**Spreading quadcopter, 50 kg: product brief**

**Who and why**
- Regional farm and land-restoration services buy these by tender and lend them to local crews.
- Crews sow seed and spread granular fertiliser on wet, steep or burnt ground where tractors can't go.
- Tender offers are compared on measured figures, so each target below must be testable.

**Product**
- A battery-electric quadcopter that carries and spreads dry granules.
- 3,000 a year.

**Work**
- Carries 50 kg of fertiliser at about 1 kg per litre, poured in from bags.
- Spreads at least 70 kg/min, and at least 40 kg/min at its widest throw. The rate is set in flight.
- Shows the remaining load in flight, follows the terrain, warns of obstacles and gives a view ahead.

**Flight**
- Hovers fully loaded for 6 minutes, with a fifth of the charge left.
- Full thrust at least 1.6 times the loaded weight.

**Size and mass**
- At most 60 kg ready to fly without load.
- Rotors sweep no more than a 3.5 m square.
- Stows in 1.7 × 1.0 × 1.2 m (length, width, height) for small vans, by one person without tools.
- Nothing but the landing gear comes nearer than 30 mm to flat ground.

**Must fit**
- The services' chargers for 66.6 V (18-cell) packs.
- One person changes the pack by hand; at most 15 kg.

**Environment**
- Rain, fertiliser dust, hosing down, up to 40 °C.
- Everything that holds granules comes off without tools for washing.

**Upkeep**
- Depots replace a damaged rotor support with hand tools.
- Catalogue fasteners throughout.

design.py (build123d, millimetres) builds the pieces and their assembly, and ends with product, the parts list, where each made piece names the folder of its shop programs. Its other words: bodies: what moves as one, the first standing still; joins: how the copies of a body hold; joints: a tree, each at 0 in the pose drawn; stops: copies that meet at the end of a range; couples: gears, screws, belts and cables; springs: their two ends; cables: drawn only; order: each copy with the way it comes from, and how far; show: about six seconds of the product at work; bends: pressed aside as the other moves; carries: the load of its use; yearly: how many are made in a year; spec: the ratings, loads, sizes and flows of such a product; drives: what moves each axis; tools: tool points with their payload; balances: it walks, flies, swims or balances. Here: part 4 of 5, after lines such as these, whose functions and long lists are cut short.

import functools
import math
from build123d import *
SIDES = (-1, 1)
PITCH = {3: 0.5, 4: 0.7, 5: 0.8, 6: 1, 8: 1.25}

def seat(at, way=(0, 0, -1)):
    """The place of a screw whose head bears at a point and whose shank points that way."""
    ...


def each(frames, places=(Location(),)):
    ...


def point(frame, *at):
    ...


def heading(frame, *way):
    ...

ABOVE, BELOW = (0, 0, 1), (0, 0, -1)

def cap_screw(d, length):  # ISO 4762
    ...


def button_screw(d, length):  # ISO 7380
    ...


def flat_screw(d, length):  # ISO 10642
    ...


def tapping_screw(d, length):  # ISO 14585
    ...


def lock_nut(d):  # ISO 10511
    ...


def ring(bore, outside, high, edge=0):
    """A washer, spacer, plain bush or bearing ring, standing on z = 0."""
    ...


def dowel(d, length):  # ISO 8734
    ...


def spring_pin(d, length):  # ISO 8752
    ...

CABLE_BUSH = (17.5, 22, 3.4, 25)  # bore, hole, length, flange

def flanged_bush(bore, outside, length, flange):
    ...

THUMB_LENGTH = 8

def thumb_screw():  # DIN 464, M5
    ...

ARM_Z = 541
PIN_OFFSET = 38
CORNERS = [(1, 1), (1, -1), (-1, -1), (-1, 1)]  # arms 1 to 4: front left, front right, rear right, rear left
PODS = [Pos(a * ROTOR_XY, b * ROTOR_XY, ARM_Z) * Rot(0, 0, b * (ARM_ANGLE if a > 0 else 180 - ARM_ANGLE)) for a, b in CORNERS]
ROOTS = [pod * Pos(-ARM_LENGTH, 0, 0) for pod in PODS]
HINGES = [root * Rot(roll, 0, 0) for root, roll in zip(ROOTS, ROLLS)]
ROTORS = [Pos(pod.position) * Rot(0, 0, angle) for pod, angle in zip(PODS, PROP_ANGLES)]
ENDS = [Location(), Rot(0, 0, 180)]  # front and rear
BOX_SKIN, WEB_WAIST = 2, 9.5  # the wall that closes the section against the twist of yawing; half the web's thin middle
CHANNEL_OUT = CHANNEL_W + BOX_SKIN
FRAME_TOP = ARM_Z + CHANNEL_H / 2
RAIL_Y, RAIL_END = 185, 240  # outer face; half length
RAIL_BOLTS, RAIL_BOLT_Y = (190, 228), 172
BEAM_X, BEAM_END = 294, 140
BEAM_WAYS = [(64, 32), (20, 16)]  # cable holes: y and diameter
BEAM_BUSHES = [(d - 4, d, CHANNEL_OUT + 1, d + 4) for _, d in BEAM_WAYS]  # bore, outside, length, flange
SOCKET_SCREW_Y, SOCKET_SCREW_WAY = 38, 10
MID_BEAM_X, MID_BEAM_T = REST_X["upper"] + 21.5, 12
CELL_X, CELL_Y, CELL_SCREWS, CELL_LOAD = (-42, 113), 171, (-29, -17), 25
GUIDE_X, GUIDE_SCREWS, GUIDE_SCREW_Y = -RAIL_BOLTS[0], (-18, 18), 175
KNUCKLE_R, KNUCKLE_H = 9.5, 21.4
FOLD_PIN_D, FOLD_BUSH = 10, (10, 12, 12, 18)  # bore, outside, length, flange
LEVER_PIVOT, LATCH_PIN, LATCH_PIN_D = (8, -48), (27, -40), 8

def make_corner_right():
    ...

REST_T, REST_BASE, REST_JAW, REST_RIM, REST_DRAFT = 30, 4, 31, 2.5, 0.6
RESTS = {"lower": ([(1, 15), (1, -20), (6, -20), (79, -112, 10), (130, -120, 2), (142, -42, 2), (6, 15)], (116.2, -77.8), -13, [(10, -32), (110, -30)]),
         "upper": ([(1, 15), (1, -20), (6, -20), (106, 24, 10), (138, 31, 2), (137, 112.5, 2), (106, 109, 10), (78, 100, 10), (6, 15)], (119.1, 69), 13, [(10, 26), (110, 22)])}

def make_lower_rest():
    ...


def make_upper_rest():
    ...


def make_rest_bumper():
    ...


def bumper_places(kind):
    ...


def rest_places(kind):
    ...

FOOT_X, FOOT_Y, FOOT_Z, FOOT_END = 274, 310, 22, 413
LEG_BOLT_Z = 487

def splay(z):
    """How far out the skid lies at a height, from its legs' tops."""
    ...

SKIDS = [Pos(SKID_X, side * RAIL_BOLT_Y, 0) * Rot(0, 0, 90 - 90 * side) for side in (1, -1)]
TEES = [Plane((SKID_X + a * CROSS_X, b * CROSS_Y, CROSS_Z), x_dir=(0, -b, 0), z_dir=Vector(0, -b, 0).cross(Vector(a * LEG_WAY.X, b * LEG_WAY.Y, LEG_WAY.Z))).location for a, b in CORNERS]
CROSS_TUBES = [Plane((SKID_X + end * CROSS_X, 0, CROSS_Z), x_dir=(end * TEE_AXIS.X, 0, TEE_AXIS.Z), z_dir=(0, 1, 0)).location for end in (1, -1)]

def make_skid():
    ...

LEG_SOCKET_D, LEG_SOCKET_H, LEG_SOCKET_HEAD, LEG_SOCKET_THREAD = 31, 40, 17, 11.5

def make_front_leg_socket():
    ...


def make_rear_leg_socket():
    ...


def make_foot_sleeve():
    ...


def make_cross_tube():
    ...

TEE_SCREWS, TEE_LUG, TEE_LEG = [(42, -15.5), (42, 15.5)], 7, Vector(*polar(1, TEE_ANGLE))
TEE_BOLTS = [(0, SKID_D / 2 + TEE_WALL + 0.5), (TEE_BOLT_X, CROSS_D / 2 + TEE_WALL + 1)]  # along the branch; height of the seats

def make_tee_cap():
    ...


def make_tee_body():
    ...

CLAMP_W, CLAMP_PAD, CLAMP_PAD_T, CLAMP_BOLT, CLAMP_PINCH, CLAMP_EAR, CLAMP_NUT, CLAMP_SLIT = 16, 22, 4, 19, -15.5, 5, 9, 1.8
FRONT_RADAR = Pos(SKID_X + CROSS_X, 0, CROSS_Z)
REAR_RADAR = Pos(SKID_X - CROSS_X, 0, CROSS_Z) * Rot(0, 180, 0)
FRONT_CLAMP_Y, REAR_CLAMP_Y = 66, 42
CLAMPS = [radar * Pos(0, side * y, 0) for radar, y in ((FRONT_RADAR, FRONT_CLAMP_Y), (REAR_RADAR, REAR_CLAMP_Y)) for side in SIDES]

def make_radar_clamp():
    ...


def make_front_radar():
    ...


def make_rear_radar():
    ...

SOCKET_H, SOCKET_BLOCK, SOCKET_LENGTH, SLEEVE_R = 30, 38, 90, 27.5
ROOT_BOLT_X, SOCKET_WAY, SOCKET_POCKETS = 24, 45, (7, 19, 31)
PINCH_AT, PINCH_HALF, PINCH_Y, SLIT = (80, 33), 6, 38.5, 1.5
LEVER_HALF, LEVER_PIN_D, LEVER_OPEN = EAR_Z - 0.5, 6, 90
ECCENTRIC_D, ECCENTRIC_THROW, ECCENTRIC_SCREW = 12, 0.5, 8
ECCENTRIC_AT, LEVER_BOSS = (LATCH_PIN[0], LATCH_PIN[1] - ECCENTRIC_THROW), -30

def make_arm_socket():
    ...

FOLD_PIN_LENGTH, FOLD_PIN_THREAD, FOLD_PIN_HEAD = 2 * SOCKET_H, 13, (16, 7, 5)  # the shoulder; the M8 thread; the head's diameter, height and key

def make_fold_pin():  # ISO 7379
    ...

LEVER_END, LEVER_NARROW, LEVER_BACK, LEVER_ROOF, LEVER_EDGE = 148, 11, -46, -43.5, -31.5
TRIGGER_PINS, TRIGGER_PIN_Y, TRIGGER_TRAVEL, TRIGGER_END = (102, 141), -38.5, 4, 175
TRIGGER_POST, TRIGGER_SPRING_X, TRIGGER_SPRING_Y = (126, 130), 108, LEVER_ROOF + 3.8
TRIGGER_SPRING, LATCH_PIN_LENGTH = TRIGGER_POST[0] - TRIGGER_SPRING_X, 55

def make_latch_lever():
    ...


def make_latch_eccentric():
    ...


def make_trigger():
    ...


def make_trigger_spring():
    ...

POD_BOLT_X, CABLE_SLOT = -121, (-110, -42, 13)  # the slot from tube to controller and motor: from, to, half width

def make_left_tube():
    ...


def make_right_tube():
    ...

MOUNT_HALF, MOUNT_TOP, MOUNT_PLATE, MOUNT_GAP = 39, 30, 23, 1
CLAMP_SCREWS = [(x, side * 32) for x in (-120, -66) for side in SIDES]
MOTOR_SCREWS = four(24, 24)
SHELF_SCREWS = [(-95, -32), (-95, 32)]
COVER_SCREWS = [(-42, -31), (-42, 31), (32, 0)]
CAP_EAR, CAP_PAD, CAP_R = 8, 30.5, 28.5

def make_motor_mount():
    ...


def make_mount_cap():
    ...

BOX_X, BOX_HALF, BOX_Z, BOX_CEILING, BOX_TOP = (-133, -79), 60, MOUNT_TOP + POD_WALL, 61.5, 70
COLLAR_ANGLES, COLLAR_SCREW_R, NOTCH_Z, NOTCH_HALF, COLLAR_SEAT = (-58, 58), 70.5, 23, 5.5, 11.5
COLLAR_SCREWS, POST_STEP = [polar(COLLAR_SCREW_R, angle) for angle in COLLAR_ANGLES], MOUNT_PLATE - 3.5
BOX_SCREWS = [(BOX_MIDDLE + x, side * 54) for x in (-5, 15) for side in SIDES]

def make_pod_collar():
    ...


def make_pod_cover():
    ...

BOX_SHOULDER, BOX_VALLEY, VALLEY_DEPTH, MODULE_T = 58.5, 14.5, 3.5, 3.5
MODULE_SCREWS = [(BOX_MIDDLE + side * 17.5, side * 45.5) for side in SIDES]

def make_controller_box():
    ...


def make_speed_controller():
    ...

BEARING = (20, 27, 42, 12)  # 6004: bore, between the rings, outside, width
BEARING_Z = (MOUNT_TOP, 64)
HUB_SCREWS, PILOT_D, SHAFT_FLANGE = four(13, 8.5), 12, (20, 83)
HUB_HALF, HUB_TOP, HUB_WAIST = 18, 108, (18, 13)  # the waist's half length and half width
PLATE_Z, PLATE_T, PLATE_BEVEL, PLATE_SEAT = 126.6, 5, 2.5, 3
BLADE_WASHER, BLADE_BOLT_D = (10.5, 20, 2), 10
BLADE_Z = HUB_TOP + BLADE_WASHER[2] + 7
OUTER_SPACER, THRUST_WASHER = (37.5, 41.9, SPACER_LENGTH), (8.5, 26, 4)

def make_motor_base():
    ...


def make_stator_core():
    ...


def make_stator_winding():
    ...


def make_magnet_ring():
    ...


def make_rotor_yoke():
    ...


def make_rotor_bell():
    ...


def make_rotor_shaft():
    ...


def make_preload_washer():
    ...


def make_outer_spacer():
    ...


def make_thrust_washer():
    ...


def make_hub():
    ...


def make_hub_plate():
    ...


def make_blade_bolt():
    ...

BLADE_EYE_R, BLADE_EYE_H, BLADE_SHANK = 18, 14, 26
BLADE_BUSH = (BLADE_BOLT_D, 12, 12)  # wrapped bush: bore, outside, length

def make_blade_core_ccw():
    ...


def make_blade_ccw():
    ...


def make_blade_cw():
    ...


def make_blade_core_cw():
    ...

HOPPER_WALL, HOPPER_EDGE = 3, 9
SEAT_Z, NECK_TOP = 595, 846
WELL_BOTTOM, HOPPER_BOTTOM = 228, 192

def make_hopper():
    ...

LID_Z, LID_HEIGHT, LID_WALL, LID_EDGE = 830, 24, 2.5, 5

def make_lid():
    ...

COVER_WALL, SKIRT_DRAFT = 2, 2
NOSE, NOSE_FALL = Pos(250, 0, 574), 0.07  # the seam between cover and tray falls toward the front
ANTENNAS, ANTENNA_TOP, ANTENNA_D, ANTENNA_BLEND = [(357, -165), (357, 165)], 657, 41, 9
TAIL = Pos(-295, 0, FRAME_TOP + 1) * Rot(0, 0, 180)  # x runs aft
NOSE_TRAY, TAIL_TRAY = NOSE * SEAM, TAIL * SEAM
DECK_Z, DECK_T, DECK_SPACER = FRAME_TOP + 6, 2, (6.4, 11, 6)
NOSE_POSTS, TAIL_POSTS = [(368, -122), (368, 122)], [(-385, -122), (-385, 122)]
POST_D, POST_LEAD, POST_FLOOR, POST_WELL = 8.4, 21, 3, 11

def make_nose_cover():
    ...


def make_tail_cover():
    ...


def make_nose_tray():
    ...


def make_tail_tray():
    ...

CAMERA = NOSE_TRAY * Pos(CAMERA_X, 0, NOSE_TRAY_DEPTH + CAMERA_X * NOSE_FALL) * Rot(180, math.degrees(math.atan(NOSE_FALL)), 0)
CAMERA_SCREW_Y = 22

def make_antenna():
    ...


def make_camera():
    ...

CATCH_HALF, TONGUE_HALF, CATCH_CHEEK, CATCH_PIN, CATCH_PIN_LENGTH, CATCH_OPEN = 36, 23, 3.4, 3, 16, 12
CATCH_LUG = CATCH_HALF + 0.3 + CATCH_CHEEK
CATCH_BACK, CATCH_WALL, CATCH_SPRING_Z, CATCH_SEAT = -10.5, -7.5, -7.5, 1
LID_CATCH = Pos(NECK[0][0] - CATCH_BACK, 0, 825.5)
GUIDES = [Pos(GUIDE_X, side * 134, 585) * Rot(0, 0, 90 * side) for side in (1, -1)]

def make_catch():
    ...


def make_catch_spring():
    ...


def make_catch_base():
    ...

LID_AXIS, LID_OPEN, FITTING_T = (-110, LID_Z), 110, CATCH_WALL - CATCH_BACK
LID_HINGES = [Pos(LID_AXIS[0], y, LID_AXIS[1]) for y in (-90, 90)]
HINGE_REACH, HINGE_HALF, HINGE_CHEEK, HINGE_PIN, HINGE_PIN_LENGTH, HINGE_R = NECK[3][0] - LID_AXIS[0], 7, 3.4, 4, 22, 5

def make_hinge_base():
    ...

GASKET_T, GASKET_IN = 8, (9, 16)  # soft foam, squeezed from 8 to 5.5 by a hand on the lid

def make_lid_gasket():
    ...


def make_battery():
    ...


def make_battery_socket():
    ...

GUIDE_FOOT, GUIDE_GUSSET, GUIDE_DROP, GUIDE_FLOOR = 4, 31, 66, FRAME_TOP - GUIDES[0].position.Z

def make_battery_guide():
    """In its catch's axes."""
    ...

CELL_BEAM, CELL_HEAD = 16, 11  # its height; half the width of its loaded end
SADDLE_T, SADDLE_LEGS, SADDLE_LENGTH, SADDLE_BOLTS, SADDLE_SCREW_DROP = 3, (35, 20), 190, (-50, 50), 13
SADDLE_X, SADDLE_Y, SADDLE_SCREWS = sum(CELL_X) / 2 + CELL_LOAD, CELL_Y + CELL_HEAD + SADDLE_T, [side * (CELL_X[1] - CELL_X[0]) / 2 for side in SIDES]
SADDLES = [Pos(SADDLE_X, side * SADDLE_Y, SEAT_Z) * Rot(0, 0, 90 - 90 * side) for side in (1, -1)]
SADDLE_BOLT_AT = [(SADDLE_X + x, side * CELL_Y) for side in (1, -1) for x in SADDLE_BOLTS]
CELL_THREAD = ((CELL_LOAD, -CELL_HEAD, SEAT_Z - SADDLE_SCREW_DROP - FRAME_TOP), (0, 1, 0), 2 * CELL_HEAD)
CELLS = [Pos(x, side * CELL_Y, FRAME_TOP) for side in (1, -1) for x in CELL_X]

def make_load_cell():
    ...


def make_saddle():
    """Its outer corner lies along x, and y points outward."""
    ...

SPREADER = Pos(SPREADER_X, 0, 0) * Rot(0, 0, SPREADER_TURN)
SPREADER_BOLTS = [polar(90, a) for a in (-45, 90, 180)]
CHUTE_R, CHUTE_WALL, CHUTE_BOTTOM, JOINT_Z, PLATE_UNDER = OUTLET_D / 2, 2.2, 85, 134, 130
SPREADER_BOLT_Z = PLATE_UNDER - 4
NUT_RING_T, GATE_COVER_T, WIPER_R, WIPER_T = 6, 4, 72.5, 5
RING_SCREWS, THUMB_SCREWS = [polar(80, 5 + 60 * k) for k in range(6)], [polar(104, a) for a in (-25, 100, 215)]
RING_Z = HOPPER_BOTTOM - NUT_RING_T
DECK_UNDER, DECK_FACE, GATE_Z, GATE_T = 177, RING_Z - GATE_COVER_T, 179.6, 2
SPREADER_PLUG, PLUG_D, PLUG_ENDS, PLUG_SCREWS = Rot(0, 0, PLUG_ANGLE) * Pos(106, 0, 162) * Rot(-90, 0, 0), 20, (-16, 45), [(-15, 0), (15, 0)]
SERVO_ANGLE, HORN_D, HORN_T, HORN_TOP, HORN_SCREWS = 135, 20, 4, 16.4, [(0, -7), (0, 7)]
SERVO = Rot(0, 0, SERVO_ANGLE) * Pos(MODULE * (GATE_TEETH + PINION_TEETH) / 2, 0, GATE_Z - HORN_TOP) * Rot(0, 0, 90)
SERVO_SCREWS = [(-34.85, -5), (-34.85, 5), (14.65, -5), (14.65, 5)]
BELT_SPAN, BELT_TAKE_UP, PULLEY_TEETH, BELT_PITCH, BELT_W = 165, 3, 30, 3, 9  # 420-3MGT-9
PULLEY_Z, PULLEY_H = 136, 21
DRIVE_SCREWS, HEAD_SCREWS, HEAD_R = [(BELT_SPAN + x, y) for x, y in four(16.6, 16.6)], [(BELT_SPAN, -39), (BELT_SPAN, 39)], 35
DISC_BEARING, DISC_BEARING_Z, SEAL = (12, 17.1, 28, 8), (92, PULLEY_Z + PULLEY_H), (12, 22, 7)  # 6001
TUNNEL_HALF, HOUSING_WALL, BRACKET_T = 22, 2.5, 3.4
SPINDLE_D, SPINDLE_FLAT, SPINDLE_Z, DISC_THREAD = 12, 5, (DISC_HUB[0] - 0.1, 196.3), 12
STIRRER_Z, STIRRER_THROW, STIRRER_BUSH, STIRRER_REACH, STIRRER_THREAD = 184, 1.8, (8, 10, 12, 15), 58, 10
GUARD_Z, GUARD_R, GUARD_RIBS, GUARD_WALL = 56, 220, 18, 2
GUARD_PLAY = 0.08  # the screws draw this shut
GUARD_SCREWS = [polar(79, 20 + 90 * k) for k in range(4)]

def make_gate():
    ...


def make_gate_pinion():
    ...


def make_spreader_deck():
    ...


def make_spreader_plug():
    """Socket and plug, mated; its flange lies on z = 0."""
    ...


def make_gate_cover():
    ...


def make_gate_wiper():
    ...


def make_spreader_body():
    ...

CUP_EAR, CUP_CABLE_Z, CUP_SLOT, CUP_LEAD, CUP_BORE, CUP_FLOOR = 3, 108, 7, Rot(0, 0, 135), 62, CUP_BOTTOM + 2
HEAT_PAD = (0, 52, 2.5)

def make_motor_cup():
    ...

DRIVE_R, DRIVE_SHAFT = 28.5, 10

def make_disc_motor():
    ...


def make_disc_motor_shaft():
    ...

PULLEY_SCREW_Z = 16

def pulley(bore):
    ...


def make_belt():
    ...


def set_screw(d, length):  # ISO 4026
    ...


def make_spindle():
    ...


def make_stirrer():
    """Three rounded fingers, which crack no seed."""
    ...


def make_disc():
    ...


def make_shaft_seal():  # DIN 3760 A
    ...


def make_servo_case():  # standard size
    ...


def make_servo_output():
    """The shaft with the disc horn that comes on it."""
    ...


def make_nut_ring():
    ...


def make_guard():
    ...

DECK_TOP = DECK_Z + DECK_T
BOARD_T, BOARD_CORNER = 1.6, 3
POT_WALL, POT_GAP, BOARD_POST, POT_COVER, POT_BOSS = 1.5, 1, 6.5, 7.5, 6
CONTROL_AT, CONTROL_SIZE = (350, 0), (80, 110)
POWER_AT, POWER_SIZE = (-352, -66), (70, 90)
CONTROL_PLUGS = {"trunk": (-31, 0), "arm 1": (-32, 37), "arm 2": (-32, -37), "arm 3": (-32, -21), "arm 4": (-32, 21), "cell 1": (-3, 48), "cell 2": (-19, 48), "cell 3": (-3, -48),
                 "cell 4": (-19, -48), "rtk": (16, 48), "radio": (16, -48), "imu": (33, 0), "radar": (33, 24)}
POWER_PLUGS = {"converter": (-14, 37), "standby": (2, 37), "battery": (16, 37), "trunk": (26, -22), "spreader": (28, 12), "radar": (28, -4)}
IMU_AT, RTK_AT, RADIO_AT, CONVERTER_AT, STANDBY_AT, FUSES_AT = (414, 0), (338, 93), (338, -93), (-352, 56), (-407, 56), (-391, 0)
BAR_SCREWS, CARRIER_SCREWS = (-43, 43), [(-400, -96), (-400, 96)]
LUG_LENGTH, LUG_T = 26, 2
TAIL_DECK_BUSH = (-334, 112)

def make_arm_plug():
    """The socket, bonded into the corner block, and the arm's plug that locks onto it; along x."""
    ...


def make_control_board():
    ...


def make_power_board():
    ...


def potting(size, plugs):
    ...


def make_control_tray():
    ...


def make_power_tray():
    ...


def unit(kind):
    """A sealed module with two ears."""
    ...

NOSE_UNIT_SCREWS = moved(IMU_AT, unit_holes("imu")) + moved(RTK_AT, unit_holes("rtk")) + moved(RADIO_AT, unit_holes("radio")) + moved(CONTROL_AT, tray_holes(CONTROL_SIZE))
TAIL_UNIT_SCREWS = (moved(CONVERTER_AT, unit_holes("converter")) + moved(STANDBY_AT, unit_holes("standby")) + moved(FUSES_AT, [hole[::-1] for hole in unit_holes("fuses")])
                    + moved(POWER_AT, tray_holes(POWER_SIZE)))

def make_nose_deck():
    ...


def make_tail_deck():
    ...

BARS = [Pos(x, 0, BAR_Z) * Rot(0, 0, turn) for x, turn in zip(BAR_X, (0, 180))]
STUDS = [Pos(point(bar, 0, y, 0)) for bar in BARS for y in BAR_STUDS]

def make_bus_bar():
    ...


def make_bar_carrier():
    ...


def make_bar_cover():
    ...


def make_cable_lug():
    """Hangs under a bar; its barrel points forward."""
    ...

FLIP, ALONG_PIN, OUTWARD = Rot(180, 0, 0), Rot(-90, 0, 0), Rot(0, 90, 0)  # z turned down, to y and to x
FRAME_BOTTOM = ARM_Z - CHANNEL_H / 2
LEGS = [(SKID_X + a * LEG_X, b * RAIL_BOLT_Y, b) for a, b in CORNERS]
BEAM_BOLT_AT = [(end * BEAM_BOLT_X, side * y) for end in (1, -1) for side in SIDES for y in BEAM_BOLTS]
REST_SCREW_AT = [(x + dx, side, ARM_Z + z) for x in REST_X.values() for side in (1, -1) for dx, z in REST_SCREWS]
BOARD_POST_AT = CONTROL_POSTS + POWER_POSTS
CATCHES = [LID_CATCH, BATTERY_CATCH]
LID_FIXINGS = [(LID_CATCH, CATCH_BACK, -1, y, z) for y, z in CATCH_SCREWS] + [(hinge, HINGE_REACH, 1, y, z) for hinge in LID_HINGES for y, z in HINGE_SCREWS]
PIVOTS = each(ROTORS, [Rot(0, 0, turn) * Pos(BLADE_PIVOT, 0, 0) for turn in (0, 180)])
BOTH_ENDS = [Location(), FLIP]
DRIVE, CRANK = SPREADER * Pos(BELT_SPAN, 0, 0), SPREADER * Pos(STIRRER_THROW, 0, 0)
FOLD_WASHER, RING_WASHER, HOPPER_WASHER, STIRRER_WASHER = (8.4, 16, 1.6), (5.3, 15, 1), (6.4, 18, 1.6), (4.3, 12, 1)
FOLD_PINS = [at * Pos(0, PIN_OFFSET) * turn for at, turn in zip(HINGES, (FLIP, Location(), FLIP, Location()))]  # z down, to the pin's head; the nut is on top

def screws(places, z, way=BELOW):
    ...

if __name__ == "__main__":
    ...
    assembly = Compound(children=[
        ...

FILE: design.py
        *[at * make_corner_right() for at in (ROOTS[1], ROOTS[2] * FLIP)],  # Right corner block
        *[at * Pos(0, 0, KNUCKLE_H) * flanged_bush(*FOLD_BUSH) for at in each(each(HINGES, [Pos(0, PIN_OFFSET)]), BOTH_ENDS)],  # Fold bush
        *[Pos(-BEAM_X - CHANNEL_OUT, side * BEAM_WAYS[0][0], ARM_Z) * Rot(0, -90, 0) * flanged_bush(*BEAM_BUSHES[0]) for side in SIDES],  # Harness bush
        *[Pos(-BEAM_X - CHANNEL_OUT, side * BEAM_WAYS[1][0], ARM_Z) * Rot(0, -90, 0) * flanged_bush(*BEAM_BUSHES[1]) for side in SIDES],  # Lead bush
        *[at * make_arm_plug() for at in ROOTS],  # Arm plug
        *[seat((a * x, b * RAIL_BOLT_Y, FRAME_TOP)) * cap_screw(6, 60) for a, b in CORNERS for x in RAIL_BOLTS],  # Rail bolt
        *[at * make_lower_rest() for at in rest_places("lower")],  # Lower arm rest
        *[at * make_upper_rest() for at in rest_places("upper")],  # Upper arm rest
        *[at * make_rest_bumper() for kind in RESTS for at in bumper_places(kind)],  # Rest bumper
        *[seat((x, side * (RAIL_Y + REST_BASE), z), (0, -side, 0)) * cap_screw(4, 8) for x, side, z in REST_SCREW_AT if x != MID_BEAM_X],  # Rest screw
        *[seat((x, side * (RAIL_Y + REST_BASE), z), (0, -side, 0)) * cap_screw(4, 40) for x, side, z in REST_SCREW_AT if x == MID_BEAM_X],  # Mid beam screw

        *[Pos(x, y, FRAME_BOTTOM) * make_front_leg_socket() for x, y, _ in LEGS[:2]],  # Front leg socket
        *[Pos(x, y, FRAME_BOTTOM) * ENDS[1] * make_rear_leg_socket() for x, y, _ in LEGS[2:]],  # Rear leg socket
        *[at * make_skid() for at in SKIDS],  # Skid
        *[at * OUTWARD * make_foot_sleeve() for at in each(SKIDS, [Pos(end * FOOT_X, splay(FOOT_Z), FOOT_Z) for end in SIDES])],  # Foot sleeve
        *[seat((x, y + side * LEG_SOCKET_D / 2, LEG_BOLT_Z), (0, -side, 0)) * cap_screw(5, 40) for x, y, side in LEGS],  # Leg bolt
        *[seat((x, y - side * LEG_SOCKET_D / 2, LEG_BOLT_Z), (0, side, 0)) * lock_nut(5) for x, y, side in LEGS],  # Leg nut
        *[at * make_cross_tube() for at in CROSS_TUBES],  # Cross tube
        *[at * make_tee_body() for at in TEES],  # Tee body
        *[at * make_tee_cap() for at in TEES],  # Tee cap
        *[at * tapping_screw(3.9, 19) for at in each(TEES, screws(TEE_SCREWS, TEE_LUG))],  # Tee screw
        *[at * seat((TEE_BOLTS[0][0], 0, TEE_BOLTS[0][1])) * button_screw(4, 40) for at in TEES],  # Tee leg bolt
        *[at * seat((TEE_BOLTS[1][0], 0, TEE_BOLTS[1][1])) * button_screw(4, 35) for at in TEES],  # Tee tube bolt
        *[at * lock_nut(4) for at in each(TEES, [seat((x, 0, -high), ABOVE) for x, high in TEE_BOLTS])],  # Tee nut
        *[at * make_radar_clamp() for at in CLAMPS],  # Radar clamp
        *[at * seat((CLAMP_PINCH, 0, CLAMP_EAR)) * tapping_screw(2.9, 13) for at in CLAMPS],  # Radar clamp screw
        FRONT_RADAR * make_front_radar(),  # Front radar
        REAR_RADAR * make_rear_radar(),  # Rear radar
        *[at * seat((CLAMP_BOLT, 0, CLAMP_PAD - CLAMP_PAD_T), ABOVE) * cap_screw(4, 12) for at in CLAMPS],  # Radar screw

        *[at * make_load_cell() for at in CELLS],  # Load cell
        *[at * cap_screw(4, 20) for at in each(CELLS, screws([(x, 0) for x in CELL_SCREWS], CELL_BEAM))],  # Load cell screw
        *[at * make_saddle() for at in SADDLES],  # Saddle
        *[at * thumb_screw() for at in each(SADDLES, [seat((x, 0, -SADDLE_SCREW_DROP), (0, -1, 0)) for x in SADDLE_SCREWS])],  # Saddle screw
        make_hopper(),  # Hopper
        *[Pos(x, y, SEAT_Z + HOPPER_WALL) * ring(*HOPPER_WASHER) for x, y in SADDLE_BOLT_AT],  # Hopper washer
        *[at * cap_screw(6, 16) for at in screws(SADDLE_BOLT_AT, SEAT_Z + HOPPER_WALL + HOPPER_WASHER[2])],  # Hopper screw
        *[at * lock_nut(6) for at in screws(SADDLE_BOLT_AT, SEAT_Z - SADDLE_T, ABOVE)],  # Hopper nut
        Pos(0, 0, LID_Z) * make_lid(),  # Lid
        Pos(0, 0, LID_Z + LID_HEIGHT - LID_WALL - GASKET_T) * make_lid_gasket(),  # Lid gasket
        *[at * make_hinge_base() for at in LID_HINGES],  # Hinge base
        *[at * Pos(0, -HINGE_PIN_LENGTH / 2, 0) * ALONG_PIN * spring_pin(HINGE_PIN, HINGE_PIN_LENGTH) for at in LID_HINGES],  # Hinge pin
        LID_CATCH * make_catch_base(),  # Catch base
        *[at * seat((x - FITTING_T * way, y, z), (way, 0, 0)) * button_screw(4, 12) for at, x, way, y, z in LID_FIXINGS],  # Lid fitting screw
        *[at * seat((x + HOPPER_WALL * way, y, z), (-way, 0, 0)) * lock_nut(4) for at, x, way, y, z in LID_FIXINGS],  # Lid fitting nut
        *[at * make_catch() for at in CATCHES],  # Catch
        *[at * Pos(0, -CATCH_LUG, 0) * ALONG_PIN * spring_pin(CATCH_PIN, CATCH_PIN_LENGTH) for at in each(CATCHES, ENDS)],  # Catch pin
        *[at * Pos(CATCH_WALL - CATCH_SEAT, 0, CATCH_SPRING_Z) * OUTWARD * make_catch_spring() for at in CATCHES],  # Catch spring

        *[at * make_battery_guide() for at in GUIDES],  # Battery guide
        *[seat((GUIDE_X + x, side * GUIDE_SCREW_Y, FRAME_TOP + GUIDE_FOOT)) * cap_screw(4, 8) for side in (1, -1) for x in GUIDE_SCREWS],  # Guide screw
        make_battery_socket(),  # Battery socket
        *[seat((-BEAM_X - BOX_SKIN, side * SOCKET_SCREW_Y, ARM_Z), (1, 0, 0)) * cap_screw(5, 12) for side in SIDES],  # Battery socket screw
        make_battery(),  # Battery

        Pos(0, 0, DECK_Z) * make_nose_deck(),  # Nose deck
        Pos(0, 0, DECK_Z) * make_tail_deck(),  # Tail deck
        *[Pos(x, y, FRAME_TOP) * ring(*DECK_SPACER) for x, y in BEAM_BOLT_AT],  # Deck spacer
        *[at * cap_screw(6, 65) for at in screws(BEAM_BOLT_AT, DECK_TOP)],  # Beam bolt
        *[at * lock_nut(6) for at in screws(BEAM_BOLT_AT, FRAME_BOTTOM, ABOVE)],  # Beam nut
        Pos(*CONTROL_AT, DECK_TOP) * make_control_tray(),  # Control tray
        Pos(*POWER_AT, DECK_TOP) * make_power_tray(),  # Power tray
        Pos(*CONTROL_AT, DECK_TOP + BOARD_POST) * make_control_board(),  # Control board
        Pos(*POWER_AT, DECK_TOP + BOARD_POST) * make_power_board(),  # Power board
        *[at * tapping_screw(2.9, 6.5) for at in screws(BOARD_POST_AT, DECK_TOP + BOARD_POST + BOARD_T)],  # Board screw
        Pos(*CONTROL_AT, DECK_TOP) * potting(CONTROL_SIZE, CONTROL_PLUGS),  # Control potting
        Pos(*POWER_AT, DECK_TOP) * potting(POWER_SIZE, POWER_PLUGS),  # Power potting
        Pos(*IMU_AT, DECK_TOP) * unit("imu"),  # Inertial unit
        Pos(*RTK_AT, DECK_TOP) * unit("rtk"),  # RTK receiver
        Pos(*RADIO_AT, DECK_TOP) * unit("radio"),  # Radio link
        Pos(*CONVERTER_AT, DECK_TOP) * unit("converter"),  # Converter
        Pos(*STANDBY_AT, DECK_TOP) * unit("standby"),  # Standby converter
        Pos(*FUSES_AT, DECK_TOP) * Rot(0, 0, 90) * unit("fuses"),  # Fuse block
        *[at * cap_screw(3, 10) for at in screws(NOSE_UNIT_SCREWS + TAIL_UNIT_SCREWS, DECK_TOP + 3)],  # Unit screw
        *[at * lock_nut(3) for at in screws(NOSE_UNIT_SCREWS + TAIL_UNIT_SCREWS, DECK_Z, ABOVE)],  # Unit nut
        make_bar_carrier(),  # Bar carrier
        *[at * tapping_screw(3.9, 13) for at in screws(CARRIER_SCREWS, DECK_TOP) + screws(CARRIER_SCREWS, ARM_Z - 3, ABOVE)],  # Carrier screw
        make_bar_cover(),  # Bar cover
        *[at * make_bus_bar() for at in BARS],  # Bus bar
        *[at * tapping_screw(3.9, 16) for at in each(BARS, screws([(0, y) for y in BAR_SCREWS], 0, ABOVE))],  # Bar screw
        *[at * make_cable_lug() for at in STUDS],  # Cable lug
        *[at * seat((0, 0, -LUG_T), ABOVE) * button_screw(6, 8) for at in STUDS],  # Lug screw
        NOSE * make_nose_cover(),  # Nose cover
        NOSE_TRAY * make_nose_tray(),  # Nose tray
        TAIL * make_tail_cover(),  # Tail cover
        TAIL_TRAY * make_tail_tray(),  # Tail tray
        *[at * tapping_screw(3.9, 38) for at in screws(NOSE_POSTS + TAIL_POSTS, DECK_Z - POST_FLOOR, ABOVE)],  # Post screw
        *[Pos(x, y, ANTENNA_TOP - COVER_WALL) * make_antenna() for x, y in ANTENNAS],  # Antenna
        CAMERA * make_camera(),  # Camera
        *[CAMERA * seat((0, side * CAMERA_SCREW_Y, COVER_WALL)) * button_screw(4, 10) for side in SIDES],  # Camera screw

        *[at * make_arm_socket() for at in HINGES],  # Arm socket
        *[at * Pos(0, 0, SOCKET_H) * make_fold_pin() for at in FOLD_PINS],  # Fold pin
        *[at * Pos(0, 0, -SOCKET_H - FOLD_WASHER[2]) * ring(*FOLD_WASHER) for at in FOLD_PINS],  # Fold washer
        *[at * seat((0, 0, -SOCKET_H - FOLD_WASHER[2]), ABOVE) * lock_nut(8) for at in FOLD_PINS],  # Fold nut
        *[at * seat((ROOT_BOLT_X, 0, SOCKET_H)) * flat_screw(5, 60) for at in HINGES],  # Root bolt
        *[at * seat((*PINCH_AT, PINCH_HALF)) * cap_screw(4, 12) for at in HINGES],  # Pinch screw
        *[at * make_latch_lever() for at in HINGES],  # Latch lever
        *[at * Pos(*LEVER_PIVOT, -LEVER_HALF) * dowel(LEVER_PIN_D, 2 * LEVER_HALF) for at in HINGES],  # Lever pin
        *[at * Pos(*LATCH_PIN, -LATCH_PIN_LENGTH / 2) * dowel(LATCH_PIN_D, LATCH_PIN_LENGTH) for at in HINGES],  # Latch pin
        *[at * Pos(*ECCENTRIC_AT) * make_latch_eccentric() for at in HINGES],  # Latch eccentric
        *[at * seat((ECCENTRIC_AT[0], ECCENTRIC_AT[1] - ECCENTRIC_D / 2 - ECCENTRIC_SCREW + 0.02, 0), (0, 1, 0)) * set_screw(4, ECCENTRIC_SCREW) for at in HINGES],  # Eccentric screw
        *[at * make_trigger() for at in HINGES],  # Trigger
        *[at * spring_pin(3, 2 * LEVER_NARROW) for at in each(HINGES, [Pos(x, TRIGGER_PIN_Y, -LEVER_NARROW) for x in TRIGGER_PINS])],  # Trigger pin
        *[at * Pos(TRIGGER_SPRING_X, TRIGGER_SPRING_Y, 0) * OUTWARD * make_trigger_spring() for at in HINGES],  # Trigger spring
        *[at * make_left_tube() for at in (PODS[0], PODS[3])],  # Left arm tube
        *[at * make_right_tube() for at in (PODS[1], PODS[2])],  # Right arm tube

        *[at * make_motor_mount() for at in PODS],  # Motor mount
        *[at * make_mount_cap() for at in PODS],  # Mount cap
        *[at * cap_screw(5, 20) for at in each(PODS, screws(CLAMP_SCREWS, -CAP_EAR, ABOVE))],  # Mount screw
        *[at * seat((POD_BOLT_X, 0, -CAP_PAD), ABOVE) * cap_screw(5, 60) for at in PODS],  # Pod bolt
        *[at * make_pod_cover() for at in PODS],  # Pod cover
        *[at * cap_screw(4, 10) for at in each(PODS, screws(COVER_SCREWS, POST_STEP, ABOVE))],  # Pod cover screw
        *[at * make_pod_collar() for at in PODS],  # Pod collar
        *[at * button_screw(4, 8) for at in each(PODS, screws(SHELF_SCREWS, BOX_Z))],  # Shelf screw
        *[at * cap_screw(3, 16) for at in each(PODS, screws(COLLAR_SCREWS, COLLAR_SEAT, ABOVE))],  # Collar screw
        *[at * lock_nut(3) for at in each(PODS, screws(COLLAR_SCREWS, NOTCH_Z))],  # Collar nut
        *[at * make_controller_box() for at in PODS],  # Controller box
        *[at * cap_screw(3, 8) for at in each(PODS, screws(BOX_SCREWS, MOUNT_TOP, ABOVE))],  # Box screw
        *[at * make_speed_controller() for at in PODS],  # Speed controller
        *[at * cap_screw(3, 8) for at in each(PODS, screws(MODULE_SCREWS, BOX_CEILING - MODULE_T, ABOVE))],  # Controller screw
        *[at * make_motor_base() for at in PODS],  # Motor base
        *[at * cap_screw(5, 16) for at in each(PODS, screws(MOTOR_SCREWS, MOUNT_PLATE, ABOVE))],  # Motor screw
        Pos(*TAIL_DECK_BUSH, DECK_TOP) * flanged_bush(*CABLE_BUSH),  # Cable bush
        *[at * make_stator_core() for at in PODS],  # Stator
        *[at * make_stator_winding() for at in PODS],  # Winding
        *[at * ring(*BEARING[1:], 0.3) for at in each(PODS, [Pos(0, 0, z) for z in BEARING_Z])],  # Motor bearing outer ring

        *[at * ring(*BEARING[:2], BEARING[3], 0.3) for at in each(PODS, [Pos(0, 0, z) for z in BEARING_Z])],  # Motor bearing inner ring
        *[at * Pos(0, 0, BEARING_Z[0] + BEARING[3]) * make_outer_spacer() for at in PODS],  # Outer spacer
        *[at * Pos(0, 0, BEARING_Z[1] + BEARING[3]) * make_preload_washer() for at in ROTORS],  # Preload washer
        *[at * make_rotor_shaft() for at in ROTORS],  # Rotor shaft
        *[at * Pos(0, 0, BEARING_Z[0] - THRUST_WASHER[2]) * make_thrust_washer() for at in ROTORS],  # Thrust washer
        *[at * seat((0, 0, BEARING_Z[0] - THRUST_WASHER[2]), ABOVE) * button_screw(8, 16) for at in ROTORS],  # Thrust screw
        *[at * make_rotor_bell() for at in ROTORS],  # Rotor bell
        *[at * make_rotor_yoke() for at in ROTORS],  # Rotor yoke
        *[at * make_magnet_ring() for at in ROTORS],  # Magnet ring
        *[at * make_hub() for at in ROTORS],  # Hub
        *[at * cap_screw(5, 25) for at in each(ROTORS, screws(HUB_SCREWS, HUB_TOP))],  # Hub screw
        *[at * Pos(0, 0, PLATE_Z) * make_hub_plate() for at in ROTORS],  # Hub plate
        *[at * Pos(0, 0, BLADE_Z) * make_blade_ccw() for at in PIVOTS[0:2] + PIVOTS[4:6]],  # Blade CCW
        *[at * Pos(0, 0, BLADE_Z) * make_blade_cw() for at in PIVOTS[2:4] + PIVOTS[6:8]],  # Blade CW
        *[at * Pos(0, 0, BLADE_Z) * make_blade_core_ccw() for at in PIVOTS[0:2] + PIVOTS[4:6]],  # Blade core CCW
        *[at * Pos(0, 0, BLADE_Z) * make_blade_core_cw() for at in PIVOTS[2:4] + PIVOTS[6:8]],  # Blade core CW
        *[at * Pos(0, 0, BLADE_Z - BLADE_BUSH[2] / 2) * ring(*BLADE_BUSH) for at in PIVOTS],  # Blade bush
        *[at * Pos(0, 0, HUB_TOP) * ring(*BLADE_WASHER) for at in PIVOTS],  # Lower blade washer
        *[at * Pos(0, 0, BLADE_Z + BLADE_EYE_H / 2) * ring(*BLADE_WASHER) for at in PIVOTS],  # Upper blade washer
        *[at * Pos(0, 0, BLADE_Z + BLADE_EYE_H / 2 + BLADE_WASHER[2]) * ring(*BLADE_WASHER[:2], 0.5) for at in PIVOTS],  # Wave washer
        *[at * make_blade_bolt() for at in PIVOTS],  # Blade bolt
        *[at * Pos(0, 0, PLATE_Z + PLATE_T) * lock_nut(5) for at in PIVOTS],  # Blade nut

        SPREADER * make_spreader_deck(),  # Spreader deck
        SPREADER * make_spreader_body(),  # Spreader body
        SPREADER * Pos(0, 0, RING_Z) * make_nut_ring(),  # Nut ring
        *[SPREADER * Pos(x, y, HOPPER_BOTTOM + HOPPER_WALL) * ring(*RING_WASHER) for x, y in RING_SCREWS],  # Ring washer
        *[SPREADER * at * button_screw(5, 8) for at in screws(RING_SCREWS, HOPPER_BOTTOM + HOPPER_WALL + RING_WASHER[2])],  # Ring screw
        SPREADER * Pos(0, 0, DECK_FACE) * make_gate_cover(),  # Gate cover
        SPREADER * Pos(0, 0, (GATE_Z + GATE_T + RING_Z - WIPER_T) / 2) * make_gate_wiper(),  # Gate wiper
        *[SPREADER * at * thumb_screw() for at in screws(THUMB_SCREWS, DECK_FACE, ABOVE)],  # Spreader screw
        *[SPREADER * at * flat_screw(5, 70) for at in screws(SPREADER_BOLTS, RING_Z)],  # Spreader bolt
        *[SPREADER * at * lock_nut(5) for at in screws(SPREADER_BOLTS, SPREADER_BOLT_Z, ABOVE)],  # Spreader nut
        SPREADER * SPREADER_PLUG * make_spreader_plug(),  # Spreader plug
        *[SPREADER * SPREADER_PLUG * at * cap_screw(3, 12) for at in screws(PLUG_SCREWS, 3)],  # Plug screw
        *[SPREADER * SPREADER_PLUG * at * lock_nut(3) for at in screws(PLUG_SCREWS, -BRACKET_T, ABOVE)],  # Plug nut
        SPREADER * Pos(0, 0, GATE_Z) * make_gate(),  # Gate
        SPREADER * SERVO * Pos(0, 0, GATE_Z - SERVO.position.Z) * make_gate_pinion(),  # Gate pinion
        *[SPREADER * SERVO * at * flat_screw(3, 6) for at in screws(HORN_SCREWS, HORN_TOP + GATE_T)],  # Pinion screw
        SPREADER * SERVO * make_servo_case(),  # Gate servo
        SPREADER * SERVO * make_servo_output(),  # Gate servo output
        *[SPREADER * SERVO * at * tapping_screw(2.9, 9.5) for at in screws(SERVO_SCREWS, 0, ABOVE)],  # Servo screw
        DRIVE * make_disc_motor(),  # Disc motor
        DRIVE * make_disc_motor_shaft(),  # Disc motor shaft
        *[SPREADER * at * button_screw(4, 10) for at in screws(DRIVE_SCREWS, JOINT_Z)],  # Disc motor screw
        DRIVE * make_motor_cup(),  # Motor cup
        DRIVE * Pos(0, 0, CUP_FLOOR) * ring(*HEAT_PAD),  # Heat pad
        *[SPREADER * at * tapping_screw(3.9, 19) for at in screws(HEAD_SCREWS, PLATE_UNDER - CUP_EAR, ABOVE)],  # Cup screw
        DRIVE * Pos(0, 0, PULLEY_Z) * pulley(DRIVE_SHAFT),  # Motor pulley
        SPREADER * Pos(0, 0, PULLEY_Z) * pulley(SPINDLE_D),  # Spindle pulley
        *[at * seat((flat + 6, 0, PULLEY_Z + PULLEY_SCREW_Z), (-1, 0, 0)) * set_screw(4, 6) for at, flat in ((DRIVE, DRIVE_SHAFT / 2 - 1), (SPREADER, SPINDLE_FLAT))],  # Pulley screw
        SPREADER * Pos(0, 0, PULLEY_Z + 1.5) * make_belt(),  # Belt
        SPREADER * make_spindle(),  # Spindle
        *[SPREADER * Pos(0, 0, z) * ring(*DISC_BEARING[1:], 0.3) for z in DISC_BEARING_Z],  # Spindle bearing outer ring
        *[SPREADER * Pos(0, 0, z) * ring(*DISC_BEARING[:2], DISC_BEARING[3], 0.3) for z in DISC_BEARING_Z],  # Spindle bearing inner ring
        SPREADER * Pos(0, 0, DECK_FACE - SEAL[2]) * make_shaft_seal(),  # Spindle seal
        CRANK * Pos(0, 0, STIRRER_Z + 1) * make_stirrer(),  # Stirrer
        CRANK * Pos(0, 0, STIRRER_Z + 1) * FLIP * flanged_bush(*STIRRER_BUSH),  # Stirrer bush
        CRANK * Pos(0, 0, SPINDLE_Z[1]) * ring(*STIRRER_WASHER),  # Stirrer washer
        CRANK * seat((0, 0, SPINDLE_Z[1] + STIRRER_WASHER[2])) * button_screw(4, 10),  # Stirrer screw
        SPREADER * Pos(0, 0, GUARD_Z - GUARD_PLAY) * make_guard(),  # Guard
        *[SPREADER * at * tapping_screw(3.9, 13) for at in screws(GUARD_SCREWS, CHUTE_BOTTOM - GUARD_WALL - GUARD_PLAY, ABOVE)],  # Guard screw
        SPREADER * make_disc(),  # Disc
        SPREADER * Pos(0, 0, SPINDLE_Z[0] - RING_WASHER[2]) * ring(*RING_WASHER),  # Disc washer
        SPREADER * seat((0, 0, SPINDLE_Z[0] - RING_WASHER[2]), ABOVE) * button_screw(5, 12),  # Disc screw
    ])


# ---------------------------------------------------------------- the product
def named(name, *numbers):
    return [f"{name}-{n}" for n in numbers]


def run(name, count, start=1):
    return named(name, *range(start, start + count))


def made(name, material, finish):
    return {name: {"folder": name.lower().replace(" ", "_").replace("-", "_"), "material": material, "finish": finish}}


def bought(name, material, finish, grams, threads=()):
    return {"bought": name, "material": material, "finish": finish, "grams": grams, **({"threads": list(threads)} if threads else {})}


def thread(d, at, way, length, male=False):
    return {"male": male, "d": d, "pitch": PITCH[d], "from": list(at), "to": [a + length * w for a, w in zip(at, way)]}


def put(copies, way, travel=100, frame=Location()):
    return {"put": [copies] if isinstance(copies, str) else copies, "from": heading(frame, *way), "travel": travel}


def group(name, *steps):
    return {"group": name, "steps": [{"put": [step]} if isinstance(step, str) else step for step in steps]}


def hinge(name, on, frame, at, axis=ABOVE, swing=None, **more):
    return {"name": name, "type": "hinge", "on": on, "moves": name, "at": point(frame, *at), "axis": heading(frame, *axis), **({"range": list(swing)} if swing else {}), **more}


BLACK, ANODISED, GREY, STEEL = "#1c1c1e plastic", "#222224 anodised", "#b4b4b6 plastic", "stainless steel"
MADE = [("aluminium 6061-T6", ANODISED, ["Left rail", "Right rail", "Cross beam", "Mid beam", "Front leg socket", "Rear leg socket", "Skid", "Cross tube", "Motor mount", "Mount cap",
                                         "Motor base", "Rotor bell", "Hub plate", "Saddle", "Nut ring", "Gate cover", "Motor cup"]),
        ("aluminium 7075-T6", ANODISED, ["Latch lever", "Hub"]),
        ("aluminium A380", "#222224 paint", ["Left corner block", "Right corner block", "Arm socket", "Controller box"]),
        ("bolt steel 23MnB4", "zinc steel", ["Blade bolt"]),
        ("aluminium 6061-T6", "aluminium", ["Outer spacer"]),
        ("aluminium 5052-H32", "aluminium", ["Nose deck", "Tail deck"]),
        ("alloy steel 42CrMo4", "blackened steel", ["Rotor shaft", "Thrust washer"]),
        ("mild steel S235", "blackened steel", ["Rotor yoke"]),
        ("stainless steel 303", STEEL, ["Spindle", "Latch eccentric"]),
        ("stainless steel 304", STEEL, ["Gate", "Gate pinion", "Catch spring", "Trigger spring"]),
        ("copper", "tin", ["Bus bar"]),
        ("PBT-GF30 V0", BLACK, ["Bar carrier", "Bar cover", "Control tray", "Power tray"]),
        ("PA6-GF30", "#26262a plastic", ["Blade CCW", "Blade CW", "Blade core CCW", "Blade core CW"]),
        ("PA6-GF30", BLACK, ["Lower arm rest", "Upper arm rest", "Pod cover", "Pod collar", "Tee body", "Tee cap", "Radar clamp", "Hinge base", "Catch base", "Catch", "Battery guide", "Trigger",
                             "Spreader deck", "Spreader body", "Stirrer", "Disc"]),
        ("HDPE", "#e6e6e6 plastic", ["Hopper"]),
        ("ASA", GREY, ["Nose cover", "Tail cover"]),
        ("ASA", BLACK, ["Nose tray", "Tail tray", "Guard"]),
        ("ASA", "#0c0c0e plastic", ["Lid"]),
        ("rubber EPDM", "black rubber", ["Foot sleeve"]),
        ("foam", "black rubber", ["Lid gasket"]),
        ("felt", "grey felt", ["Gate wiper"]),
        ("FR4", "green", ["Control board", "Power board"])]
STANDARD = {"ISO4762 M3x8": ["Controller screw", "Box screw"], "ISO4762 M3x16": ["Collar screw"], "ISO4762 M3x10": ["Unit screw"], "ISO4762 M4x8": ["Rest screw", "Guide screw"], "ISO4762 M4x10": ["Pod cover screw"],
            "ISO4762 M4x12": ["Radar screw", "Pinch screw"], "ISO4762 M4x20": ["Load cell screw"], "ISO4762 M4x40": ["Mid beam screw"], "ISO4762 M5x12": ["Battery socket screw"],
            "ISO4762 M5x16": ["Motor screw"], "ISO4762 M5x20": ["Mount screw"], "ISO4762 M5x25": ["Hub screw"], "ISO4762 M5x40": ["Leg bolt"], "ISO4762 M5x60": ["Pod bolt"], "ISO4762 M6x16": ["Hopper screw"],
            "ISO4762 M6x60": ["Rail bolt"], "ISO4762 M6x65": ["Beam bolt"], "ISO7380 M4x8": ["Shelf screw"], "ISO7380 M4x10": ["Camera screw", "Stirrer screw", "Disc motor screw"], "ISO7380 M4x12": ["Lid fitting screw"],
            "ISO7380 M4x35": ["Tee tube bolt"], "ISO7380 M4x40": ["Tee leg bolt"], "ISO7380 M5x8": ["Ring screw"], "ISO7380 M5x12": ["Disc screw"], "ISO7380 M6x8": ["Lug screw"],
            "ISO7380 M8x16": ["Thrust screw"], "ISO10642 M5x60": ["Root bolt"], "ISO10642 M5x70": ["Spreader bolt"], "ISO10642 M3x6": ["Pinion screw"], "ISO4026 M4x6": ["Pulley screw"],
            "ISO4026 M4x8": ["Eccentric screw"], "TAPPING 2.9x6.5": ["Board screw"], "TAPPING 2.9x9.5": ["Servo screw"], "ISO4762 M3x12": ["Plug screw"], "TAPPING 2.9x13": ["Radar clamp screw"],
            "TAPPING 3.9x13": ["Carrier screw", "Guard screw"], "TAPPING 3.9x16": ["Bar screw"], "TAPPING 3.9x38": ["Post screw"], "TAPPING 3.9x19": ["Cup screw", "Tee screw"], "ISO10511 M3": ["Unit nut", "Collar nut", "Plug nut"],
            "ISO10511 M4": ["Lid fitting nut", "Tee nut"], "ISO7040 M5": ["Leg nut", "Spreader nut", "Blade nut"], "ISO7040 M6": ["Beam nut", "Hopper nut"], "ISO7040 M8": ["Fold nut"], "DIN137 M10": ["Wave washer"],
            "BEARING 6004": ["Motor bearing outer ring", "Motor bearing inner ring"], "BEARING 6001": ["Spindle bearing outer ring", "Spindle bearing inner ring"]}
LINED = "mild steel strip with sintered bronze and PTFE lining"
MOTOR = "frameless outrunner motor 134 x 25, 36N42P, 45 rpm/V, 18S, 15 N m, 30 N m peak"
DISC_MOTOR = "brushless planetary gear motor 57 mm, 4:1, with built-in driver and Hall sensors, 48 to 80 V, 250 W, 1200 rpm, 2 N m, 4 N m peak"
GATE_SERVO = "hobby servo standard 65 g, digital, 270 deg, 3.2 N m, waterproof, with aluminium disc horn"
TUBE = bought("roll-wrapped carbon tube 50 x 46, cut and drilled", "carbon fibre", "#1a1a1c plastic", 305)
LARGE_WASHER = bought("large or penny washer ISO7093 M5, 15 x 1, stainless A4", "stainless steel 316", STEEL, 1.2)
THUMB_SCREW = bought("knurled thumb screw M5 x 8, with collar, head 20 x 11.5, stainless A4", "stainless steel 316", STEEL, 15, [thread(5, (0, 0, 0), BELOW, THUMB_LENGTH, True)])
POTTING = "clear two-part polyurethane potting compound"
PTFE_WASHER = bought("ptfe washer M10, 10.5 x 20 x 2", "ptfe", "white plastic", 1)
PULLEY_THREAD = [thread(4, (11, 0, PULLEY_SCREW_Z), (-1, 0, 0), 5)]

pieces = {name: entry for material, finish, names in MADE for piece in names for name, entry in made(piece, material, finish).items()}
# Screws, nuts and washers are stainless A4-80, against fertiliser and washing.
pieces |= {name: {"bought": size, **({} if size.startswith("BEARING") else {"material": "stainless steel 316", "finish": STEEL})} for size, names in STANDARD.items() for name in names}
pieces |= {
    "Left arm tube": TUBE, "Right arm tube": TUBE, "Ring washer": LARGE_WASHER, "Lower blade washer": PTFE_WASHER, "Upper blade washer": PTFE_WASHER,
    "Disc washer": LARGE_WASHER, "Saddle screw": THUMB_SCREW, "Spreader screw": THUMB_SCREW,
    "Fold pin": bought("shoulder screw ISO 7379, shoulder 10 x 60, M8, class 12.9, zinc-flake coated", "alloy steel", "zinc steel", 52, [thread(8, (0, 0, -FOLD_PIN_LENGTH), BELOW, FOLD_PIN_THREAD, True)]),
    "Fold washer": bought("plain washer ISO 7089 M8, 16 x 1.6, stainless A4", "stainless steel 316", STEEL, 1.8),
    "Hopper washer": bought("large or penny washer ISO7093 M6, 18 x 1.6, stainless A4", "stainless steel 316", STEEL, 2.8),
    "Stirrer washer": bought("large or penny washer ISO7093 M4, 12 x 1, stainless A4", "stainless steel 316", STEEL, 0.8),
    "Lever pin": bought("hardened dowel pin 6 m6 x 35, stainless C1, ISO 8734", "stainless steel 420, hardened", STEEL, 7.7),
    "Latch pin": bought("hardened dowel pin 8 m6 x 55, stainless C1, ISO 8734", "stainless steel 420, hardened", STEEL, 21.5),
    "Preload washer": bought("wave spring washer for bearing 6000, 25.6 x 21.4 x 0.3, 40 N", "spring steel", "steel", 0.4) | {"flexible": True},
    "Stirrer bush": bought("flanged polymer plain bush 8 x 10 x 12, flange 15", "acetal (POM)", "grey plastic", 0.7),
    "Harness bush": bought("flanged nylon cable bush 28 x 32 x 25", "pa6", BLACK, 5.6),
    "Lead bush": bought("flanged nylon cable bush 12 x 16 x 25", "pa6", BLACK, 2.6),
    "Heat pad": bought("thermal gap pad 52 x 2.5, 3 W/mK", "silicone", "grey rubber", 14),
    "Control potting": bought(POTTING, "polyurethane", "clear", 115), "Power potting": bought(POTTING, "polyurethane", "clear", 80),
    "Arm plug": bought("sealed round connector pair, keyed, with bayonet lock, 2 poles 150 A and 4 signal pins, IP67", "plastic", BLACK, 48),
    "Spreader plug": bought("sealed round connector pair with flanged socket, keyed, 7 poles, 15 A, IP67", "plastic", BLACK, 32),
    "Hinge pin": bought("spring pin 4 x 22, slotted, stainless, ISO 8752", "stainless spring steel", STEEL, 1.3),
    "Trigger pin": bought("spring pin 3 x 22, slotted, stainless, ISO 8752", "stainless spring steel", STEEL, 0.7),
    "Catch pin": bought("spring pin 3 x 16, slotted, stainless, ISO 8752", "stainless spring steel", STEEL, 0.5),
    "Cable bush": bought("cable bush, open grommet for a 22 mm hole", "pa6", BLACK, 0.8),
    "Rest bumper": bought("rubber bumper 14 x 8", "rubber", "black rubber", 1.2),
    "Fold bush": bought("flanged composite bush 10 x 12 x 12, flange 18", LINED, "tin-plated steel", 4.2),
    "Blade bush": bought("wrapped composite bush 10 x 12 x 12", LINED, "tin-plated steel", 3.1),
    "Deck spacer": bought("aluminium round spacer M6 x 6, plain, outside 11", "aluminium", "aluminium", 1),
    "Spindle seal": bought("rotary shaft seal 12 x 22 x 7, type A, nbr", "rubber", "black rubber", 4.1),
    "Belt": bought("timing belt round-tooth 3 mm, 9 wide, endless, 420 long, 140 teeth", "rubber", "black rubber", 8.3) | {"flexible": True},
    "Motor pulley": bought("timing pulley round-tooth 3 mm, 30 teeth, for 9 belt, bore 10", "aluminium", "aluminium", 24, PULLEY_THREAD),
    "Spindle pulley": bought("timing pulley round-tooth 3 mm, 30 teeth, for 9 belt, bore 12", "aluminium", "aluminium", 22, PULLEY_THREAD),
    "Stator": bought(MOTOR, "electrical steel", "#30343a paint", 760),
    "Winding": bought(MOTOR, "copper", "copper", 430),
    "Magnet ring": bought(MOTOR, "neodymium magnet", "nickel", 215),
    "Speed controller": bought("potted FOC speed controller 18S, 80 V, 120 A, 200 A peak, CAN and PWM", "aluminium", "#14202c plastic", 150),
    "Disc motor": bought(DISC_MOTOR, "steel", ANODISED, 620, [thread(4, (x - BELT_SPAN, y, PLATE_UNDER), BELOW, 8) for x, y in DRIVE_SCREWS]),
    "Disc motor shaft": bought(DISC_MOTOR, "steel", "steel", 25),
    "Gate servo": bought(GATE_SERVO, "pa6, glass-filled", BLACK, 63.8),
    "Gate servo output": bought(GATE_SERVO, "aluminium", "aluminium", 4.5, [thread(3, (x, y, HORN_TOP), BELOW, HORN_T) for x, y in HORN_SCREWS]),
    "Battery": bought("protected lithium polymer flight battery 18S 66.6 V 30 Ah, 300 A, 600 A peak, with management board on CAN, thermistors, fuse, power switch and keyed plug", "plastic", "#8e8a82 plastic", 13200),
    "Battery socket": bought("floating blade socket for flight battery, 2 poles and CAN pins, 300 A, 600 A peak, anti-spark", "plastic", BLACK, 160, [thread(5, (-BEAM_X, side * SOCKET_SCREW_Y, ARM_Z), (1, 0, 0), 12) for side in SIDES]),
    "Cable lug": bought("copper solder lug for 8 to 35 mm2, M6", "copper", "tin", 12),
    "Load cell": bought("bending beam load cell 50 kg, 3 to 10 V, IP67", "aluminium", "aluminium", 60, [thread(5, *CELL_THREAD)]),
    "Front radar": bought("obstacle radar 24 GHz, 12 V 4 W, CAN, IP67", "plastic", BLACK, 330, [thread(4, (CLAMP_BOLT, side * FRONT_CLAMP_Y, CLAMP_PAD), ABOVE, 9) for side in SIDES]),
    "Rear radar": bought("terrain radar 24 GHz, 12 V 3 W, CAN, IP67", "plastic", BLACK, 240, [thread(4, (CLAMP_BOLT, side * REAR_CLAMP_Y, CLAMP_PAD), ABOVE, 9) for side in SIDES]),
    "Camera": bought("flight camera with two lamps, 12 V 10 W, IP67", "plastic", BLACK, 110, [thread(4, (0, side * CAMERA_SCREW_Y, 0), BELOW, 9) for side in SIDES]),
    "Antenna": bought("helical GNSS antenna, L1 L2, active, 5 V", "plastic", BLACK, 18),
    "Inertial unit": bought("damped inertial unit with barometer and compass, 5 V 1 W, CAN, IP67", "aluminium", ANODISED, 55),
    "RTK receiver": bought("dual-antenna RTK receiver, 5 V 1.5 W, IP67", "aluminium", ANODISED, 40),
    "Radio link": bought("control and video link 2.4 GHz with built-in antennas, 12 V 4 W, IP67", "plastic", BLACK, 45),
    "Converter": bought("potted DC-DC converter 40 to 90 V in, 12 V 10 A out", "aluminium", ANODISED, 150),
    "Standby converter": bought("potted DC-DC converter 40 to 90 V in, 5 V 3 A out", "aluminium", ANODISED, 35),
    "Fuse block": bought("sealed 3-way fuse block with minus bus, fuses 4 A, 2 A and 10 A, 125 V DC, 10 kA", "plastic", BLACK, 70),
}

bodies, joins, joints, stops, drives, springs, arm_steps, blade_steps = {"frame": ["Left rail-1"]}, [], [], [], [], [], [], []
CORNER_BLOCKS = ["Left corner block-1", "Right corner block-1", "Right corner block-2", "Left corner block-2"]
TUBES = ["Left arm tube-1", "Right arm tube-1", "Right arm tube-2", "Left arm tube-2"]
BLADES = [*run("Blade CCW", 2), *run("Blade CW", 2), *run("Blade CCW", 2, 3), *run("Blade CW", 2, 3)]
SPINS = [1, -1, 1, -1]
STOWED = []  # how rotor and blades are laid before an arm is folded
